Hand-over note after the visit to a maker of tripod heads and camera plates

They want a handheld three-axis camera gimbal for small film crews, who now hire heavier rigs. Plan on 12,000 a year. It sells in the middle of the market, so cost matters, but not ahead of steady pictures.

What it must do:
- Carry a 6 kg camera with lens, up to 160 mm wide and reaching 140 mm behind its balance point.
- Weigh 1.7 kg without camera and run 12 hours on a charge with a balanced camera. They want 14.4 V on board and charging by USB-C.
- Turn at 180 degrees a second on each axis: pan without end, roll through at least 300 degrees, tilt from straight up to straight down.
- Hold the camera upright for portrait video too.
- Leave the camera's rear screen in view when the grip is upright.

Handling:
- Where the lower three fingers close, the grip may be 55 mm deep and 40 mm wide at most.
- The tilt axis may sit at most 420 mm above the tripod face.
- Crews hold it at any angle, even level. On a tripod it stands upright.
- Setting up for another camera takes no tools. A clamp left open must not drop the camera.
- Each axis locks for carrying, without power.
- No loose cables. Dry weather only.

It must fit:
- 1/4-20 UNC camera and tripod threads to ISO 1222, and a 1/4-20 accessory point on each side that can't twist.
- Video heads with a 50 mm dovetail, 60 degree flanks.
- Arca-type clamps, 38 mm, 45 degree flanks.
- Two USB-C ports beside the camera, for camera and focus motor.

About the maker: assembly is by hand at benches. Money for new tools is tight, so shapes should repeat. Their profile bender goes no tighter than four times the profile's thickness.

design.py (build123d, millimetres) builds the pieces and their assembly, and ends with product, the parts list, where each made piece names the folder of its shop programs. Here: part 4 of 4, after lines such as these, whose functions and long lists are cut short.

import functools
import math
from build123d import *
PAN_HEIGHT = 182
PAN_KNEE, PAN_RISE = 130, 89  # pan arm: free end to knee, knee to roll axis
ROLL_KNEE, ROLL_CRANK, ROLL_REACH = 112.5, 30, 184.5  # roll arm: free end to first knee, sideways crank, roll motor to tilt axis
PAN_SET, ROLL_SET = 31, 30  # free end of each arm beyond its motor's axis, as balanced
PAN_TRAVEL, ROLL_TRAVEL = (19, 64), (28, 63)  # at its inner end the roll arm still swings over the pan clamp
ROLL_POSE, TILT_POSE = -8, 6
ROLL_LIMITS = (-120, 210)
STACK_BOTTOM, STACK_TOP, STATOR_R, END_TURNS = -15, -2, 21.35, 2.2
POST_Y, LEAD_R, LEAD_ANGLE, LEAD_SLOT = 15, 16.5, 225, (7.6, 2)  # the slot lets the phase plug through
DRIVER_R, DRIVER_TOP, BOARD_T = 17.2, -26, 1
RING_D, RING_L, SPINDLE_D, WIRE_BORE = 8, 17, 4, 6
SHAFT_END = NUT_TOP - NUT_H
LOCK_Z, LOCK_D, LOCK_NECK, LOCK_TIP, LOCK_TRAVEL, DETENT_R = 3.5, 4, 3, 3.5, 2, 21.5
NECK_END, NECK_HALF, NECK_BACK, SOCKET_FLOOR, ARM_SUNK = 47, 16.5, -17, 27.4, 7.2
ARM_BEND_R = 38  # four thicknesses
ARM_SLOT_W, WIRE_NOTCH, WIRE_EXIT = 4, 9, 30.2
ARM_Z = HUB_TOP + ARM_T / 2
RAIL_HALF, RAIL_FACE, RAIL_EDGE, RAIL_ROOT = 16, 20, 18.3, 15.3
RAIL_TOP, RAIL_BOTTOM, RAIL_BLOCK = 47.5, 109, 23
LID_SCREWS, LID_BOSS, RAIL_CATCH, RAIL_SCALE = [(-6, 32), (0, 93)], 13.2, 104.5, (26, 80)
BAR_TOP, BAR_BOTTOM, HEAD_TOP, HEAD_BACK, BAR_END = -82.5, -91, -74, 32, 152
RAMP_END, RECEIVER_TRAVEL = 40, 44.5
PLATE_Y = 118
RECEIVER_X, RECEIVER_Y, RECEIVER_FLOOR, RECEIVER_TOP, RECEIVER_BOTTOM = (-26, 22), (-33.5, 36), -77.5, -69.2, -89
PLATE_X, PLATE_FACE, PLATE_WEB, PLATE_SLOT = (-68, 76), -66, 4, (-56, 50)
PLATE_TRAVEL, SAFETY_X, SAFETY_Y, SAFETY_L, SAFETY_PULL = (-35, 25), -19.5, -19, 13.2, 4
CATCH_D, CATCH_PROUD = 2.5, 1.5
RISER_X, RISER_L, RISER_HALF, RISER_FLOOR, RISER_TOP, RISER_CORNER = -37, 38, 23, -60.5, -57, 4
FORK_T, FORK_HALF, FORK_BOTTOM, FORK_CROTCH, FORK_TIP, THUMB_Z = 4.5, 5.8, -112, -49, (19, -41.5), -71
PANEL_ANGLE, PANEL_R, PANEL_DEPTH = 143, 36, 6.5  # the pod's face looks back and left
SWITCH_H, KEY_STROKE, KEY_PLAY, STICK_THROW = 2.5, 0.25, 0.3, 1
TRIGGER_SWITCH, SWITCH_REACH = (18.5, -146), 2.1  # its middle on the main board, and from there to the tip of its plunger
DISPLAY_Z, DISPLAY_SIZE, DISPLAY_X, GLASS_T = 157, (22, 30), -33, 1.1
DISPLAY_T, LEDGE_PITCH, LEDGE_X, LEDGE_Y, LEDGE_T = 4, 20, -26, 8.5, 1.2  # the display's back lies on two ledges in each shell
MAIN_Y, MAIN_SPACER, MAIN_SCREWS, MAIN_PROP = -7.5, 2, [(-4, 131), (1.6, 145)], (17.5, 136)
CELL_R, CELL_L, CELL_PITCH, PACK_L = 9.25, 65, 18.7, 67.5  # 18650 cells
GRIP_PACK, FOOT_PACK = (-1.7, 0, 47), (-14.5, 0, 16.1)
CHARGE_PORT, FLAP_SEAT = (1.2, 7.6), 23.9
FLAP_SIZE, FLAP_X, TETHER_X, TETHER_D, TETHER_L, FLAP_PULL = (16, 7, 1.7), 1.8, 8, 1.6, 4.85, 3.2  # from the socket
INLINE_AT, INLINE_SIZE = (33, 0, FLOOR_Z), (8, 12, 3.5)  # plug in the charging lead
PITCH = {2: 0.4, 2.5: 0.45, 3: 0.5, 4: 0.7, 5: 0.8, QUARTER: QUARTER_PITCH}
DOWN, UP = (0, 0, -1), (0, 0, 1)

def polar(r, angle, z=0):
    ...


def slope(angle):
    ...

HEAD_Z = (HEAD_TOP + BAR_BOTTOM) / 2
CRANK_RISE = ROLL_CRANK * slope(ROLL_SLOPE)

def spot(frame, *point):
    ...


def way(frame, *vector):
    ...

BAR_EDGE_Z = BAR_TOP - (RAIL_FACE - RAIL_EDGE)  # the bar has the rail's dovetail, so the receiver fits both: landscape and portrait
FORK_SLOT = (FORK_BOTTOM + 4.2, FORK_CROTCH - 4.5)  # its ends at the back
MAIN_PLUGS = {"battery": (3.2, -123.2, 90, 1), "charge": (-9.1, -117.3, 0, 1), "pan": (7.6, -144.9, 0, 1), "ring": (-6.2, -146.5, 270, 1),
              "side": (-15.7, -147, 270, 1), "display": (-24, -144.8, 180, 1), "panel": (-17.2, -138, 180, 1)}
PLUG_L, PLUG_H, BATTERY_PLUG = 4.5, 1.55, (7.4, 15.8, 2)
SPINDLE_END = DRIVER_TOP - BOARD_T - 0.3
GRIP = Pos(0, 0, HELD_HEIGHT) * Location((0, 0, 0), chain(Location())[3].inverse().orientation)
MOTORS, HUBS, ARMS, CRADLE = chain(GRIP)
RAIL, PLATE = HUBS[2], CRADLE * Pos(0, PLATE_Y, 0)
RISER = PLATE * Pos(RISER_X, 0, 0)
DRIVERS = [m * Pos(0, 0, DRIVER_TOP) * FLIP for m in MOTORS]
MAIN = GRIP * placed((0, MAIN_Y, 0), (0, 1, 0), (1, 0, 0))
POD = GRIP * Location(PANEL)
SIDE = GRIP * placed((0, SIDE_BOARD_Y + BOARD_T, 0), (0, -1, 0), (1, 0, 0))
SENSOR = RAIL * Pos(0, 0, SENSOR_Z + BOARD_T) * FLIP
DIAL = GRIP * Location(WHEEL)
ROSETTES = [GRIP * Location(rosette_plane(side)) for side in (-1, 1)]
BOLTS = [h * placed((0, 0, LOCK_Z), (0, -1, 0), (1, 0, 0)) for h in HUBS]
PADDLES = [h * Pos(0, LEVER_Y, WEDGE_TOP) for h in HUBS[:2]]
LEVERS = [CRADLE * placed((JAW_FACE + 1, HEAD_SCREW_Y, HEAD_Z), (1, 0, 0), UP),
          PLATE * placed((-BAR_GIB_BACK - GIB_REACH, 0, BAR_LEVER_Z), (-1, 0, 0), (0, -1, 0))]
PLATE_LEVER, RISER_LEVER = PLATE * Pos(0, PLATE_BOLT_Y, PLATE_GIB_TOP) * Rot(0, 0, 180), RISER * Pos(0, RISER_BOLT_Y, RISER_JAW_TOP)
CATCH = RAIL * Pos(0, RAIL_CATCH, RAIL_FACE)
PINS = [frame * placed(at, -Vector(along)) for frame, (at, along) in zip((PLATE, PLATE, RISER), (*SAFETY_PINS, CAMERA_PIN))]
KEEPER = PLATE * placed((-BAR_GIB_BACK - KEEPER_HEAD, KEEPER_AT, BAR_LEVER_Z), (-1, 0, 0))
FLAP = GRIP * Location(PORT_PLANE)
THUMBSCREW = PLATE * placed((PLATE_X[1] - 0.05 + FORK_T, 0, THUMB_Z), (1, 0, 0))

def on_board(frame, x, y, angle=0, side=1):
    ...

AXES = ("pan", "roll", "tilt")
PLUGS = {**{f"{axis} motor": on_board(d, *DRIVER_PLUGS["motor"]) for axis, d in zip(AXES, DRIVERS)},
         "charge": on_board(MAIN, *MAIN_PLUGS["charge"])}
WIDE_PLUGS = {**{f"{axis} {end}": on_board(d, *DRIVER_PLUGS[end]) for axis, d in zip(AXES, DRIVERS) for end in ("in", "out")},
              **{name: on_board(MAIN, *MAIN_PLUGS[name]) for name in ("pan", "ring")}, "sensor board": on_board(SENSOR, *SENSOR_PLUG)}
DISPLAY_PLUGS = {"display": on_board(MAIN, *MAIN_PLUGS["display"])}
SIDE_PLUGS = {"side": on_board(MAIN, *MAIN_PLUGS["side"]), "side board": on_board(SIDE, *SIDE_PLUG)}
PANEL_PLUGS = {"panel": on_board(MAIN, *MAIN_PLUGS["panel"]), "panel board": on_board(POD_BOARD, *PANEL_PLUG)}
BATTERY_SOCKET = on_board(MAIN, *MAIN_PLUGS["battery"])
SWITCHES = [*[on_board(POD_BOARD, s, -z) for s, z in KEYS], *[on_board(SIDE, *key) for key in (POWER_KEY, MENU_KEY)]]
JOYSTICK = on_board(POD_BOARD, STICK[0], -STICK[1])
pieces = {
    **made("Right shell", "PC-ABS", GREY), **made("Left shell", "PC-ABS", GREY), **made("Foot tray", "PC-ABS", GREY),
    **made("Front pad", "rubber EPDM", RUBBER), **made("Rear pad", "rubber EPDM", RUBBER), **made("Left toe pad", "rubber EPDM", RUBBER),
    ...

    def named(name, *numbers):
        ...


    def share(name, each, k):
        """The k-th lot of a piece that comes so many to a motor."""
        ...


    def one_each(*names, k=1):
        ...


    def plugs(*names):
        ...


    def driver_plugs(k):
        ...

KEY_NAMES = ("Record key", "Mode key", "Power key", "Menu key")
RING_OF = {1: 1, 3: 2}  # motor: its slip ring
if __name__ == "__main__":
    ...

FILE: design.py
    def stator(k):
        return [*one_each("Stator carrier", "Stator core", "Stator winding", "Driver board", "Sleeve", k=k), f"Sleeve-{k + 2}",
                *share("Bearing outer ring", 2, k),
                *share("Driver screw", 2, k), *driver_plugs(k),
                *one_each("Motor housing", "Motor cap", "Arm plug", k=k - 1), *share("Carrier screw", 3, k - 1), *share("Cap screw", 3, k - 1),
                *share("Neck screw", 4, k - 1)]

    def rotor(k):
        return [*one_each("Rotor hub", "Magnet ring", "Shaft", "Wave washer", "Shaft nut", "Encoder magnet", "Detent", "Detent ball", k=k),
                *share("Bearing inner ring", 2, k),
                *share("Flange screw", 4, k), *share("Hub screw", 4, k), *(named("Slip ring capsule", RING_OF[k]) if k in RING_OF else []),
                *(one_each("Arm bridge", "Arm wedge", "Clamp nut", k=k) if k < 3 else [])]

    bodies = {
        "grip": one_each("Right shell"),
        "pan rotor": rotor(1), "pan arm": [*one_each("Pan arm", "Stop ring"), *stator(2)],
        "roll rotor": rotor(2), "roll arm": ["Roll arm-1", "Slip ring spindle-2", *stator(3)],
        "vertical arm": [*rotor(3), *one_each("Vertical arm", "Arm cover", "Sensor board", "Catch"), *named("Cover screw", 1, 2),
                         *named("Sensor screw", 1, 2), *named("Camera port", 1, 2), *plugs("sensor board")],
        "horizontal arm": one_each("Horizontal arm", "Rail jaw", "Thrust plate"),
        "receiver": [*one_each("Receiver", "Bar gib", "Plate gib", "Gib keeper"), *named("Safety body", 1, 2)],
        "long plate": [*one_each("Long plate", "Riser", "Riser jaw"), *named("Riser screw", 1, 2), *named("Plate pad", 1, 2), "Safety body-3"],
        "lens support": ["Lens support-1"], "thumbscrew": ["Thumbscrew-1"], "rail catch": ["Catch pin-1"], "plate pin": ["Safety pin-1"],
        "bar pin": ["Safety pin-2"], "camera pin": ["Safety pin-3"],
        "camera plate": [*one_each("Camera plate", "Camera screw", "Keeper ring"), *named("Camera pad", 1, 2)],
        **{f"{axis} lock": one_each("Lock bolt", "Lock knob", k=k) for k, axis in enumerate(AXES, 1)},
        **{f"{axis} arm lever": one_each("Paddle lever", "Paddle bolt", k=k) for k, axis in enumerate(AXES[:2], 1)},
        "rail lever": ["Short lever-1", "Jaw bolt-1"], "receiver lever": ["Short lever-2", "Gib bolt-1"], "plate lever": ["Small lever-2", "Plate bolt-1"],
        "riser lever": one_each("Small lever", "Riser bolt"), "wheel": one_each("Wheel", "Wheel encoder hub"),
        "trigger": one_each("Trigger", "Trigger plunger"),
        **{key.lower(): [f"{key}-1", f"Key plunger-{n}"] for n, key in enumerate(KEY_NAMES, 1)},
        "stick carriage": ["Joystick carriage-1"], "stick": one_each("Joystick stem", "Stick cap"), "port flap": ["Port flap-1"]}

    def joint(name, kind, on, moves, frame, axis=UP, **more):
        return {"name": name, "type": kind, "on": on, "moves": moves, "at": list(spot(frame, 0, 0, 0)), "axis": list(way(frame, *axis)), **more}

    def clamp_lever(name, on, frame, pitch, opens):
        return joint(name, "screw", on, name, frame, pitch=pitch, range=sorted((0, opens)))

    ALONG_X, ALONG_Y = (1, 0, 0), (0, 1, 0)
    ROLL_RANGE = [limit - ROLL_POSE for limit in ROLL_LIMITS]
    ARM_RANGES = [[low - now, high - now] for (low, high), now in ((PAN_TRAVEL, PAN_SET), (ROLL_TRAVEL, ROLL_SET))]
    RAIL_RANGE = [-BAR_BOTTOM - RAIL_CATCH + CATCH_D / 2, -HEAD_TOP - RAIL_BLOCK]
    joints = [
        joint("pan", "hinge", "grip", "pan rotor", MOTORS[0]),
        joint("pan balance", "slide", "pan rotor", "pan arm", HUBS[0] * Pos(0, 0, ARM_Z), ALONG_X, range=ARM_RANGES[0], after={"pan arm lever": -80},
              holds_by=["Arm wedge-1", "Pan arm-1"]),
        joint("roll", "hinge", "pan arm", "roll rotor", MOTORS[1], range=ROLL_RANGE),
        joint("roll balance", "slide", "roll rotor", "roll arm", HUBS[1] * Pos(0, 0, ARM_Z), ALONG_X, range=ARM_RANGES[1], after={"roll arm lever": -80},
              holds_by=["Arm wedge-2", "Roll arm-1"]),
        joint("tilt", "hinge", "roll arm", "vertical arm", MOTORS[2]),
        # With its catch pressed or its pin pulled, each of the next three slides right off; its range is that between its stops
        joint("height", "slide", "vertical arm", "horizontal arm", CRADLE * Pos(0, RAIL_EDGE, HEAD_Z), range=RAIL_RANGE, after={"rail lever": 120},
              holds_by=["Rail jaw-1", "Vertical arm-1"]),
        joint("side", "slide", "horizontal arm", "receiver", PLATE * Pos(0, 0, BAR_EDGE_Z), ALONG_Y, range=[-RECEIVER_TRAVEL, 0], after={"receiver lever": 120},
              holds_by=["Bar gib-1", "Horizontal arm-1"]),
        joint("fore and aft", "slide", "receiver", "long plate", PLATE * Pos(0, 0, RECEIVER_FLOOR), ALONG_X, range=list(PLATE_TRAVEL),
              after={"plate lever": 90}, holds_by=["Plate gib-1", "Long plate-1"]),
        joint("quick release", "slide", "long plate", "camera plate", RISER * Pos(0, 0, RISER_FLOOR), (-1, 0, 0), range=[0, RISER_L], comes_out=True,
              after={"riser lever": 70, "camera pin": SAFETY_PULL}, holds_by=["Riser jaw-1", "Camera plate-1"]),
        *[clamp_lever(f"{axis} arm lever", f"{axis} rotor", frame, -PITCH[4], -80) for axis, frame in zip(AXES, PADDLES)],
        *[clamp_lever(name, on, frame, PITCH[4], 120) for name, on, frame in zip(("rail lever", "receiver lever"), ("horizontal arm", "receiver"), LEVERS)],
        clamp_lever("plate lever", "receiver", PLATE_LEVER, PITCH[4], 90), clamp_lever("riser lever", "long plate", RISER_LEVER, PITCH[4], 70),
        clamp_lever("thumbscrew", "long plate", THUMBSCREW, PITCH[4], 360),
        joint("lens support", "slide", "long plate", "lens support", PLATE * Pos(PLATE_X[1], 0, THUMB_Z),
              range=[THUMB_Z + 2 - FORK_SLOT[1], THUMB_Z - 2 - FORK_SLOT[0]], after={"thumbscrew": 180}, holds_by=one_each("Thumbscrew", "Lens support")),
        joint("rail catch", "slide", "vertical arm", "rail catch", CATCH, DOWN, range=[0, CATCH_PROUD], holds_by=one_each("Catch", "Catch pin")),
        *[joint(name, "slide", on, name, frame, range=[0, SAFETY_PULL], holds_by=one_each("Safety body", "Safety pin", k=n))
          for n, (name, on, frame) in enumerate(zip(("plate pin", "bar pin", "camera pin"), ("receiver", "receiver", "long plate"), PINS), 1)],
        *[joint(f"{axis} lock", "slide", on, f"{axis} lock", frame * Pos(0, 0, DETENT_R), DOWN, range=[0, LOCK_TRAVEL], after={axis: -pose},
                holds_by=one_each("Detent ball", "Lock bolt", k=k))
          for k, (axis, on, frame, pose) in enumerate(zip(AXES, ("pan rotor", "roll rotor", "vertical arm"), BOLTS, (0, ROLL_POSE, TILT_POSE)), 1)],
        joint("wheel", "hinge", "grip", "wheel", DIAL, holds_by=["Wheel encoder-1", "Wheel encoder hub-1"]),
        joint("trigger", "slide", "grip", "trigger", on_board(MAIN, *TRIGGER_SWITCH) * Pos(SWITCH_REACH, 0, 0.7), (-1, 0, 0), range=[0, KEY_STROKE],
              holds_by=one_each("Trigger switch", "Trigger plunger")),
        *[joint(key.lower(), "slide", "grip", key.lower(), frame, DOWN, range=[0, KEY_STROKE], holds_by=one_each("Key switch", "Key plunger", k=n))
          for n, (key, frame) in enumerate(zip(KEY_NAMES, SWITCHES), 1)],
        joint("stick across", "slide", "grip", "stick carriage", JOYSTICK, ALONG_X, range=[-STICK_THROW, STICK_THROW],
              holds_by=one_each("Joystick", "Joystick carriage")),
        joint("stick along", "slide", "stick carriage", "stick", JOYSTICK, ALONG_Y, range=[-STICK_THROW, STICK_THROW],
              holds_by=one_each("Joystick carriage", "Joystick stem")),
        joint("port flap", "turn-slide", "grip", "port flap", FLAP * Pos(TETHER_X, 0, 0), range={"slide": [0, FLAP_PULL], "turn": [-180, 0]},
              after={"port flap.slide": FLAP_PULL}, holds_by=one_each("Port flap", "Charging socket"))]

    def stop(name, end, *between):
        return {"joint": name, "at": next(j for j in joints if j["name"] == name)["range"][end], "between": list(between)}

    stops = [*[stop(f"{axis} balance", end, f"Rotor hub-{k}", arm) for k, axis, arm in ((1, "pan", "Pan arm-1"), (2, "roll", "Roll arm-1")) for end in (0, 1)],
             stop("height", 0, "Horizontal arm-1", "Catch pin-1"), stop("height", 1, "Horizontal arm-1", "Vertical arm-1"),
             stop("side", 0, "Receiver-1", "Horizontal arm-1"), stop("side", 1, "Horizontal arm-1", "Safety pin-2"),
             *[stop("fore and aft", end, "Long plate-1", "Safety pin-1") for end in (0, 1)],
             *[stop("lens support", end, "Lens support-1", "Thumbscrew-1") for end in (0, 1)]]

    def joined(how, piece, *others):
        return [[other, piece, how] for other in others]

    joins = [
        *[[a, b, how] for k in (1, 2, 3) for a, b, how in (
            (f"Stator core-{k}", f"Stator carrier-{k}", "glue"), (f"Magnet ring-{k}", f"Rotor hub-{k}", "glue"), (f"Encoder magnet-{k}", f"Shaft nut-{k}", "glue"),
            (f"Shaft nut-{k}", f"Shaft-{k}", "glue"),  # thread locker keeps the bearings' preload
            (f"Lock knob-{k}", f"Lock bolt-{k}", "glue"),
            (f"Bearing inner ring-{2 * k - 1}", f"Shaft-{k}", "glue"))],  # retaining compound; the lower ring slides under its washer
        ["Stop ring-1", "Stator carrier-2", "glue"], *[[f"Clamp nut-{k}", f"Rotor hub-{k}", "glue"] for k in (1, 2)],
        *[j for k in (1, 2, 3) for j in (*joined("press", f"Stator carrier-{k}", *share("Bearing outer ring", 2, k)),
                                         *joined("solder", f"Driver board-{k}", *driver_plugs(k)))],
        *[j for k, n in RING_OF.items() for j in ([f"Slip ring capsule-{n}", f"Shaft-{k}", "glue"], [f"Slip ring spindle-{n}", f"Driver board-{k}", "glue"])],
        ["Tripod socket-1", "Spine-1", "press"], *joined("glue", "Pan arm-1", "Arm plug-1", "Sleeve-4"),
        *joined("glue", "Roll arm-1", "Arm plug-2", "Sleeve-5"),
        *[[f"Sleeve-{k}", f"Stator carrier-{k}", "glue"] for k in (1, 2, 3)], *joined("glue", "Main board-1", *named("Spacer", 1, 2)),
        # Pads, display and cells are held by adhesive tape that peels off for service
        *joined("glue", "Right shell-1", "Front pad-1", "Rear pad-1", "Display-1"), *joined("glue", "Left shell-1", "Front pad-1", "Rear pad-1"),
        ["Battery pack-1", "Spine-1", "glue"], *joined("glue", "Foot tray-1", "Left toe pad-1", "Right toe pad-1", "Battery pack-2", "Charging socket-1", "Inline plug-1"),
        *joined("solder", "Main board-1", *plugs(*MAIN_PLUGS), *one_each("Battery plug", "Trigger switch", "Wheel encoder")),
        *joined("solder", "Panel board-1", "Joystick-1", *plugs("panel board"), *named("Key switch", 1, 2)),
        *joined("solder", "Side board-1", *plugs("side board"), *named("Key switch", 3, 4)),
        *joined("solder", "Sensor board-1", *plugs("sensor board"), *named("Camera port", 1, 2)), ["Stick cap-1", "Joystick stem-1", "glue"],
        ["Catch-1", "Vertical arm-1", "press"], *joined("glue", "Camera plate-1", *named("Camera pad", 1, 2)),
        *joined("glue", "Long plate-1", *named("Plate pad", 1, 2)),
        *[[*bodies[name], "glue"] for name in bodies if name.endswith("lever")]]

    def put(copies, frame=None, along=UP, travel=20, path=None, **more):
        step = {"put": [copies] if isinstance(copies, str) else copies, **more}
        if path:
            return {**step, "path": [list(way(frame, *move)) for move in path]}
        return {**step, "from": list(way(frame, *along)), "travel": travel} if frame else step

    def group(name, *steps):
        return {"group": name, "steps": list(steps)}

    def fitted(name, base, frame, *parts):
        """A board with what is set on its top."""
        return group(name, put(base), *[put(part, frame) for part in parts])

    def motor_steps(k):
        axis, m, h = AXES[k - 1], MOTORS[k - 1], HUBS[k - 1]
        upper, lower = (one_each("Bearing outer ring", "Bearing inner ring", k=n) for n in (2 * k - 1, 2 * k))
        return [
            group(f"{axis} rotor", put(f"Rotor hub-{k}"), put(f"Shaft-{k}", h, DOWN), put(share("Flange screw", 4, k), h), put(f"Lock bolt-{k}", BOLTS[k - 1]),
                  put(f"Lock knob-{k}", BOLTS[k - 1]), put(one_each("Detent", "Detent ball", k=k), h, ALONG_X, 30),
                  *([put(f"Clamp nut-{k}", h, DOWN)] if k < 3 else [])),
            fitted(f"{axis} driver", f"Driver board-{k}", DRIVERS[k - 1], driver_plugs(k)),
            group(f"{axis} motor", put(f"Stator carrier-{k}"), put(upper, m), put(lower, m, DOWN),
                  put(one_each("Stator core", "Stator winding", "Magnet ring", k=k), m, UP, 30), put(f"Sleeve-{k}", m, DOWN),
                  *([put("Stop ring-1", m)] if k == 2 else []), put(f"@{axis} rotor", h, UP, 40),
                  *[put(f"{name}-{k}", h, DOWN) for name in ("Wave washer", "Shaft nut", "Encoder magnet")],
                  *([put(one_each("Slip ring capsule", "Slip ring spindle", k=RING_OF[k]), h, DOWN, 25)] if k in RING_OF else []),
                  put(f"@{axis} driver", m, DOWN), put(share("Driver screw", 2, k), m, DOWN))]

    def arm_steps(k, arm):
        """An arm with the motor that it carries."""
        axis, m, n = AXES[k - 1], MOTORS[k - 1], k - 1
        return [group(f"{AXES[n - 1]} arm", put(f"Motor housing-{n}"), put(arm, m, ALONG_X, 30), put(share("Neck screw", 4, n), m, UP, 12),
                      put(f"@{axis} motor", m, UP, 40), put(share("Carrier screw", 3, n), m, DOWN))]

    def closing_steps(n):
        """The lead from the hub below is through the arm and plugged into the driver; now the arm is shut."""
        m = MOTORS[n]
        return [put(f"Sleeve-{3 + n}", m, DOWN), put(f"Motor cap-{n}", m, DOWN), put(share("Cap screw", 3, n), m, DOWN), put(f"Arm plug-{n}", ARMS[n - 1], ALONG_X)]

    def lever_steps(name, frame):
        """The bolt is drawn up with a socket; then the lever is set on its head."""
        return [put(copy, frame, UP, 25) for copy in reversed(bodies[name])]

    def clamp_steps(k):
        axis, h = AXES[k - 1], HUBS[k - 1]
        return [put(f"@{axis} arm", h), put(f"Arm wedge-{k}", h), put(f"Arm bridge-{k}", h), put(share("Hub screw", 4, k), h),
                *lever_steps(f"{axis} arm lever", h)]

    LEFT, RIGHT, FORWARD, BACK = (0, 1, 0), (0, -1, 0), ALONG_X, (-1, 0, 0)
    order = [
        *[step for k in (1, 2, 3) for step in motor_steps(k)], *arm_steps(2, "Pan arm-1"), *arm_steps(3, "Roll arm-1"),
        group("main board", put("Main board-1"), put([*plugs(*MAIN_PLUGS), "Battery plug-1"], MAIN),
              put(one_each("Trigger switch", "Trigger plunger"), MAIN), put(one_each("Wheel encoder", "Wheel encoder hub"), MAIN),
              put("Wheel-1", DIAL, DOWN), put(named("Spacer", 1, 2), MAIN, DOWN)),
        group("side board", put("Side board-1"), *[put(one_each("Key switch", "Key plunger", k=n), SIDE) for n in (3, 4)], put(plugs("side board"), SIDE, DOWN)),
        group("panel board", put("Panel board-1"), put(one_each("Joystick", "Joystick carriage", "Joystick stem"), POD),
              *[put(one_each("Key switch", "Key plunger", k=n), POD) for n in (1, 2)], put(plugs("panel board"), POD, DOWN)),
        fitted("sensor board", "Sensor board-1", SENSOR, [*plugs("sensor board"), *named("Camera port", 1, 2)]),
        group("core", put("Spine-1"), put("Tripod socket-1", GRIP, path=[(0, 0, 40), (30, 0, 0)]), put("@pan motor", GRIP),
              put(named("Spine screw", 1, 2, 3, 4), GRIP, DOWN), put("@main board", GRIP, FORWARD, 50), put(named("Main board screw", 1, 2), GRIP, LEFT, 30),
              put(named("Battery pack", 1, 2), GRIP, FORWARD, 45)),
        group("left half", put("Left shell-1"),
              *[put(part, GRIP, path=[polar(-7, PANEL_ANGLE), (0, -50, 0)]) for part in ("Record key-1", "Mode key-1", "@panel board")],
              put(named("Panel screw", 1, 2), POD, DOWN, 45), put("Stick cap-1", POD)),
        group("tray", put("Foot tray-1"), put("Charging socket-1", GRIP, RIGHT), put("Port flap-1", GRIP, RIGHT), put("Inline plug-1", GRIP),
              put("Left toe pad-1", GRIP, (0, 0.7, -0.7)),
              put("Right toe pad-1", GRIP, (0, -0.7, -0.7))),
        put("Right shell-1"), put(one_each("Power key", "Menu key"), GRIP, LEFT, 40), put("@side board", GRIP, LEFT, 40),
        put("Side board screw-1", GRIP, LEFT, 40), put("@core", GRIP, LEFT, 60), put(share("Seat screw", 2, 1), GRIP, RIGHT),
        put("Trigger-1", GRIP, LEFT, 40), put("Display-1", GRIP, LEFT, 40), put("Head strap-1", GRIP, LEFT, 40), put("Head screw-1", GRIP),
        put("@left half", GRIP, LEFT, 50), put(share("Seat screw", 2, 2), GRIP, LEFT), put("Head screw-2", GRIP), put("Shell screw-1", GRIP, RIGHT, 30),
        put("Front pad-1", GRIP, FORWARD, 30), put("Rear pad-1", GRIP, BACK, 30), put("@tray", GRIP, DOWN, 30), put("Sole screw-1", GRIP, DOWN),
        *[step for n, r in enumerate(ROSETTES, 1)
          for step in (put(f"Rosette-{n}", r), put([*share("Front rosette screw", 2, n), *share("Rear rosette screw", 2, n)], r))],
        *clamp_steps(1), *closing_steps(1), *clamp_steps(2), *closing_steps(2),
        group("vertical arm", put("Vertical arm-1"), put(one_each("Catch", "Catch pin"), RAIL), put("@sensor board", RAIL, path=[(-2, 0, 0), (0, 0, -20)]),
              put(named("Sensor screw", 1, 2), RAIL, DOWN)),
        put("@vertical arm", RAIL), put(share("Hub screw", 4, 3), RAIL),
        put("Arm cover-1", RAIL, path=[(0, 0, -1), (0, 2, 0), (0, 0, -30)]), put(named("Cover screw", 1, 2), RAIL),  # over the plugged lead
        put("Horizontal arm-1", CRADLE, DOWN, 45, aside={"Catch pin-1": list(way(RAIL, 0, 0, -CATCH_PROUD))}), put("Rail jaw-1", CRADLE, FORWARD),
        put("Thrust plate-1", CRADLE, FORWARD), *lever_steps("rail lever", LEVERS[0]),
        group("receiver", put("Receiver-1"), put("Bar gib-1", CRADLE, DOWN), put("Gib keeper-1", KEEPER)),
        put("@receiver", CRADLE, LEFT, 75), *lever_steps("receiver lever", LEVERS[1]), put(one_each("Safety body", "Safety pin", k=2), PINS[1]),
        group("long plate", put("Long plate-1"), put(named("Plate pad", 1, 2), CRADLE), put("Riser-1", CRADLE), put(named("Riser screw", 1, 2), CRADLE, DOWN),
              put("Lens support-1", CRADLE, FORWARD), put("Thumbscrew-1", CRADLE, FORWARD)),
        put("@long plate", CRADLE, FORWARD, 100), put("Plate gib-1", CRADLE), *lever_steps("plate lever", PLATE_LEVER),
        put(one_each("Safety body", "Safety pin"), PINS[0]),
        group("camera plate", put("Camera plate-1"), put(named("Camera pad", 1, 2), CRADLE), put("Camera screw-1", CRADLE, DOWN), put("Keeper ring-1", CRADLE)),
        put("Riser jaw-1", CRADLE), *lever_steps("riser lever", RISER_LEVER), put("@camera plate", CRADLE, BACK, RISER_L + 5),
        put(one_each("Safety body", "Safety pin", k=3), PINS[2])]

    def cable(d, finish, *corners):
        """Corners are (body, frame, point), with a radius where it is more than three diameters."""
        points = [Vector(*spot(frame, *p[:3])) for _, frame, p in corners]
        legs = [(b - a).normalized() for a, b in zip(points, points[1:])]
        through = [(corners[0][0], points[0], legs[0])]
        for (body, _, p), at, before, after in zip(corners[1:], points[1:], legs, legs[1:]):
            tangent = max((*p[3:], 3.1 * d)) * slope(before.get_angle(after) / 2)
            through += [(body, at - before * tangent, before), (body, at + after * tangent, after)]
        through.append((corners[-1][0], points[-1], legs[-1]))
        return {"d": d, "finish": finish, "through": [[body, list(at), list(along)] for body, at, along in through]}

    def on(body, frame, *points):
        return [(body, frame, p) for p in points]

    def mouth(body, place, lead=0, across=0):
        """Where the wires leave a plug, and a corner so far before it."""
        return on(body, place, *[(PLUG_L / 2 + s, across, 0.8) for s in ((0, lead) if lead else (0,))])

    STATORS, ROTORS = ("grip", "pan arm", "roll arm"), ("pan rotor", "roll rotor", "vertical arm")
    CAPSULE_TOP, WIRE_Z = SHAFT_END + RING_L, DRIVER_TOP - BOARD_T - 0.8
    BUS, POWER, SIGNAL, LOOP_Y, VALLEY = 0.7, 1.3, 1, 4.2, (GRIP_PACK[0], MAIN_Y + BOARD_T + 0.8)
    PACK_TOP, SHAFT_LOOP = GRIP_PACK[2] + PACK_L, WIRE_Z - 2

    def to_shaft(i):
        """From a driver's outlet round to its axis."""
        return [*mouth(STATORS[i], WIDE_PLUGS[f"{AXES[i]} out"], 2), *on(STATORS[i], MOTORS[i], (-5, 0.6, SHAFT_LOOP), (0, 0, SHAFT_LOOP))]

    def through_arm(i, setting, *knees):
        """Out of the shaft, round a loop that rolls as the arm slides, along the arm and under the cap to the next driver."""
        return [*on(ROTORS[i], HUBS[i], (0, 0, ARM_Z), (5.8, 0, ARM_Z), (10, -LOOP_Y, ARM_Z), (22, -LOOP_Y, ARM_Z, 4), (22, LOOP_Y, ARM_Z, 4)),
                *on(STATORS[i + 1], ARMS[i], (-setting - 48, LOOP_Y, 0), *[(x, 0, z, ARM_BEND_R) for x, z in knees]),
                *on(STATORS[i + 1], MOTORS[i + 1], (WIRE_EXIT, 0, -ARM_SUNK), (WIRE_EXIT, 0, -22.7), (17.3, 0, WIRE_Z)),
                *mouth(STATORS[i + 1], WIDE_PLUGS[f"{AXES[i + 1]} in"])]

    def from_foot(y, *rest):
        """From the foot block's board back along the valley between its cells."""
        return on("grip", GRIP, (51.3, y, 19.6), (51.3, y, 23.8), *rest)

    # Rails: VBAT 14.4 V (12 to 16.8 V), 8.4 A peak, fused at 10 A, from the battery, whose own board protects and balances the four cells;
    #   VBUS 5 to 12 V, 2 A, from the charging socket to a buck-boost charger (1 A, 16.8 V), which reads the thermistor and wakes a flat battery by itself;
    #   VM, VBAT behind the main board's shunt and switch: 2.6 A for each driver at its peak, 0.5 A for the camera ports;
    #   3.3 V, 0.6 A, on the main board from battery or charger, for processor and radio, and switched for display and controls;
    #   3.3 V, 30 mA, on each driver and on the sensor board; 5 V, 1.1 A, on the sensor board, for its USB hub and 0.5 A at each camera port.
    # Bus: main board - pan driver (2.6 A); main board - slip ring 1 - pan arm - roll driver (5.8 A) - roll shaft - roll arm - tilt driver - slip ring 2 -
    #   sensor board. It is a flat band of five 0.7 FEP wires: VM twice, the serial line, ground twice. In a slip ring VM and ground take three circuits each.
    # Each motor hangs on its own driver (three half bridges, 5.5 A peak, held to 3 A by a shunt) by a phase lead; two Hall sensors on that driver read the
    # ring magnet. The inertial sensor and the USB host for camera and focus motor are on the sensor board, with a TVS array at each port. Joystick, record
    # and mode keys come by the panel lead, power and menu keys by the side lead; trigger and wheel sit on the main board. There are no brakes, fans or stop
    # button: at a long press of the power key the processor opens the switch that feeds VM.
    cables = [
        cable(POWER, "red rubber", *on("grip", GRIP, (3.2, -3.5, PACK_TOP - 0.5), (3.2, -5.5, 117.2)), *on("grip", BATTERY_SOCKET, (BATTERY_PLUG[0] / 2, 0, 1))),
        cable(POWER, "black rubber", *from_foot(-0.8, (12, -0.8, 23.8), (VALLEY[0] + 0.8, VALLEY[1], 34), (VALLEY[0] + 0.8, VALLEY[1], 110),
                                                (VALLEY[0] + 0.8, -3.5, PACK_TOP - 1))),
        cable(POWER, "blue rubber", *from_foot(0.8, (7, 0.8, 23.8), (7, 0.8, GRIP_PACK[2]))),  # joins the blocks in series
        cable(BUS, "white rubber", *from_foot(2, (12, 2, 23.8), (VALLEY[0], -VALLEY[1], 34), (VALLEY[0], -VALLEY[1], 110), (VALLEY[0], 3.5, PACK_TOP - 1))),  # cell tap
        cable(SIGNAL, "black rubber", *on("grip", GRIP, (CHARGE_PORT[0], -19.9, 9.25), (CHARGE_PORT[0], -19.9, 13), (15, -20.2, 13), (INLINE_AT[0], -19.6, 5.4),
                                          (INLINE_AT[0], -INLINE_SIZE[1] / 2, 5.4))),
        cable(SIGNAL, "black rubber", *on("grip", GRIP, (INLINE_AT[0], INLINE_SIZE[1] / 2, 5.4), (INLINE_AT[0], 19.9, 5.4), (INLINE_AT[0], 19.9, 22.4),
                                          (30, 14.5, 26.5), (12, -5, 26.5), (VALLEY[0] - 0.8, -7, 32), (VALLEY[0] - 0.8, VALLEY[1], 40),
                                          (VALLEY[0] - 0.8, VALLEY[1], -MAIN_PLUGS["charge"][1])), *mouth("grip", PLUGS["charge"])),
        cable(BUS, "black rubber", *mouth("grip", WIDE_PLUGS["pan"], 3), *on("grip", GRIP, (17.6, 0, 146.5), (17.6, 0, PAN_HEIGHT + WIRE_Z)),
              *mouth("grip", WIDE_PLUGS["pan in"])),
        cable(BUS, "black rubber", *mouth("grip", WIDE_PLUGS["ring"], 2.8), *on("grip", MOTORS[0], (0, 0, SPINDLE_END - 3.1), (0, 0, SPINDLE_END))),
        cable(SIGNAL, "white rubber", *mouth("grip", SIDE_PLUGS["side"], 3.1), *on("grip", GRIP, (-0.9, -9, 152.3)),
              *mouth("grip", SIDE_PLUGS["side board"], 3.4, 1)[::-1]),
        cable(SIGNAL, "orange plastic", *mouth("grip", DISPLAY_PLUGS["display"], -DISPLAY_X - DISPLAY_T + MAIN_PLUGS["display"][0] - PLUG_L / 2)),
        cable(SIGNAL, "white rubber", *mouth("grip", PANEL_PLUGS["panel"], 3.2), *on("grip", GRIP, (-22, 6, 138)),
              *mouth("grip", PANEL_PLUGS["panel board"], 4.2)[::-1]),
        *[cable(1.2, "yellow rubber", *mouth(STATORS[i], PLUGS[f"{axis} motor"]),
                *on(STATORS[i], MOTORS[i], polar(LEAD_R, LEAD_ANGLE, WIRE_Z) + (4.5,), polar(LEAD_R, LEAD_ANGLE, STACK_BOTTOM - END_TURNS)))
          for i, axis in enumerate(AXES)],
        cable(BUS, "black rubber", *on(ROTORS[0], HUBS[0], (0, 0, CAPSULE_TOP)), *through_arm(0, PAN_SET, (-PAN_KNEE, 0))),
        cable(BUS, "black rubber", *to_shaft(1), *through_arm(1, ROLL_SET, (-ROLL_KNEE, 0), (-ROLL_KNEE - ROLL_CRANK, CRANK_RISE))),
        cable(BUS, "black rubber", *to_shaft(2), *on(STATORS[2], MOTORS[2], (0, 0, SPINDLE_END))),
        cable(BUS, "black rubber", *on(ROTORS[2], RAIL, (0, 0, CAPSULE_TOP), (0, 0, 12.5)), *mouth(ROTORS[2], WIDE_PLUGS["sensor board"], 12)[::-1])]

    PAYLOAD, CAMERA = 6, list(spot(CRADLE, 0, PLATE_Y - 5, 5))  # kg; the balanced camera's centre of mass
    product = {
        "name": "Three-axis camera gimbal", "yearly": 12000, "pieces": pieces, "bodies": bodies, "joins": joins, "joints": joints, "stops": stops,
        "order": order, "cables": cables,
        "stands": False, "mounted": ["Tripod socket-1"],
        "drives": [{"joint": axis, "by": one_each("Stator core", "Magnet ring", k=k), "rated": 0.4, "peak": 0.7, "speed": 180, "brake": False}
                   for k, axis in enumerate(AXES, 1)],
        "tools": [{"on": "Camera plate-1", "at": CAMERA, "payload_kg": PAYLOAD}],
        "show": [{"move": {"pan": 50}, "seconds": 1.2}, {"move": {"pan": -40, "tilt": -35}, "seconds": 1.5}, {"move": {"roll": 40, "tilt": 25}, "seconds": 1.2},
                 {"move": {"roll": -25, "tilt": 0}, "seconds": 1}, {"move": {"pan": 360, "roll": 0}, "seconds": 2.5}],
        "spec": {"grams": 1700, "volts": 14.4, "run_hours": 12,
                 "loads": [{"on": "Camera plate-1", "newtons": round(9.81 * PAYLOAD), "way": list(DOWN), "at": CAMERA}],
                 "mates": [[copy, "1/4-20"] for copy in ("Camera screw-1", "Tripod socket-1", "Rosette-1", "Rosette-2")]}}
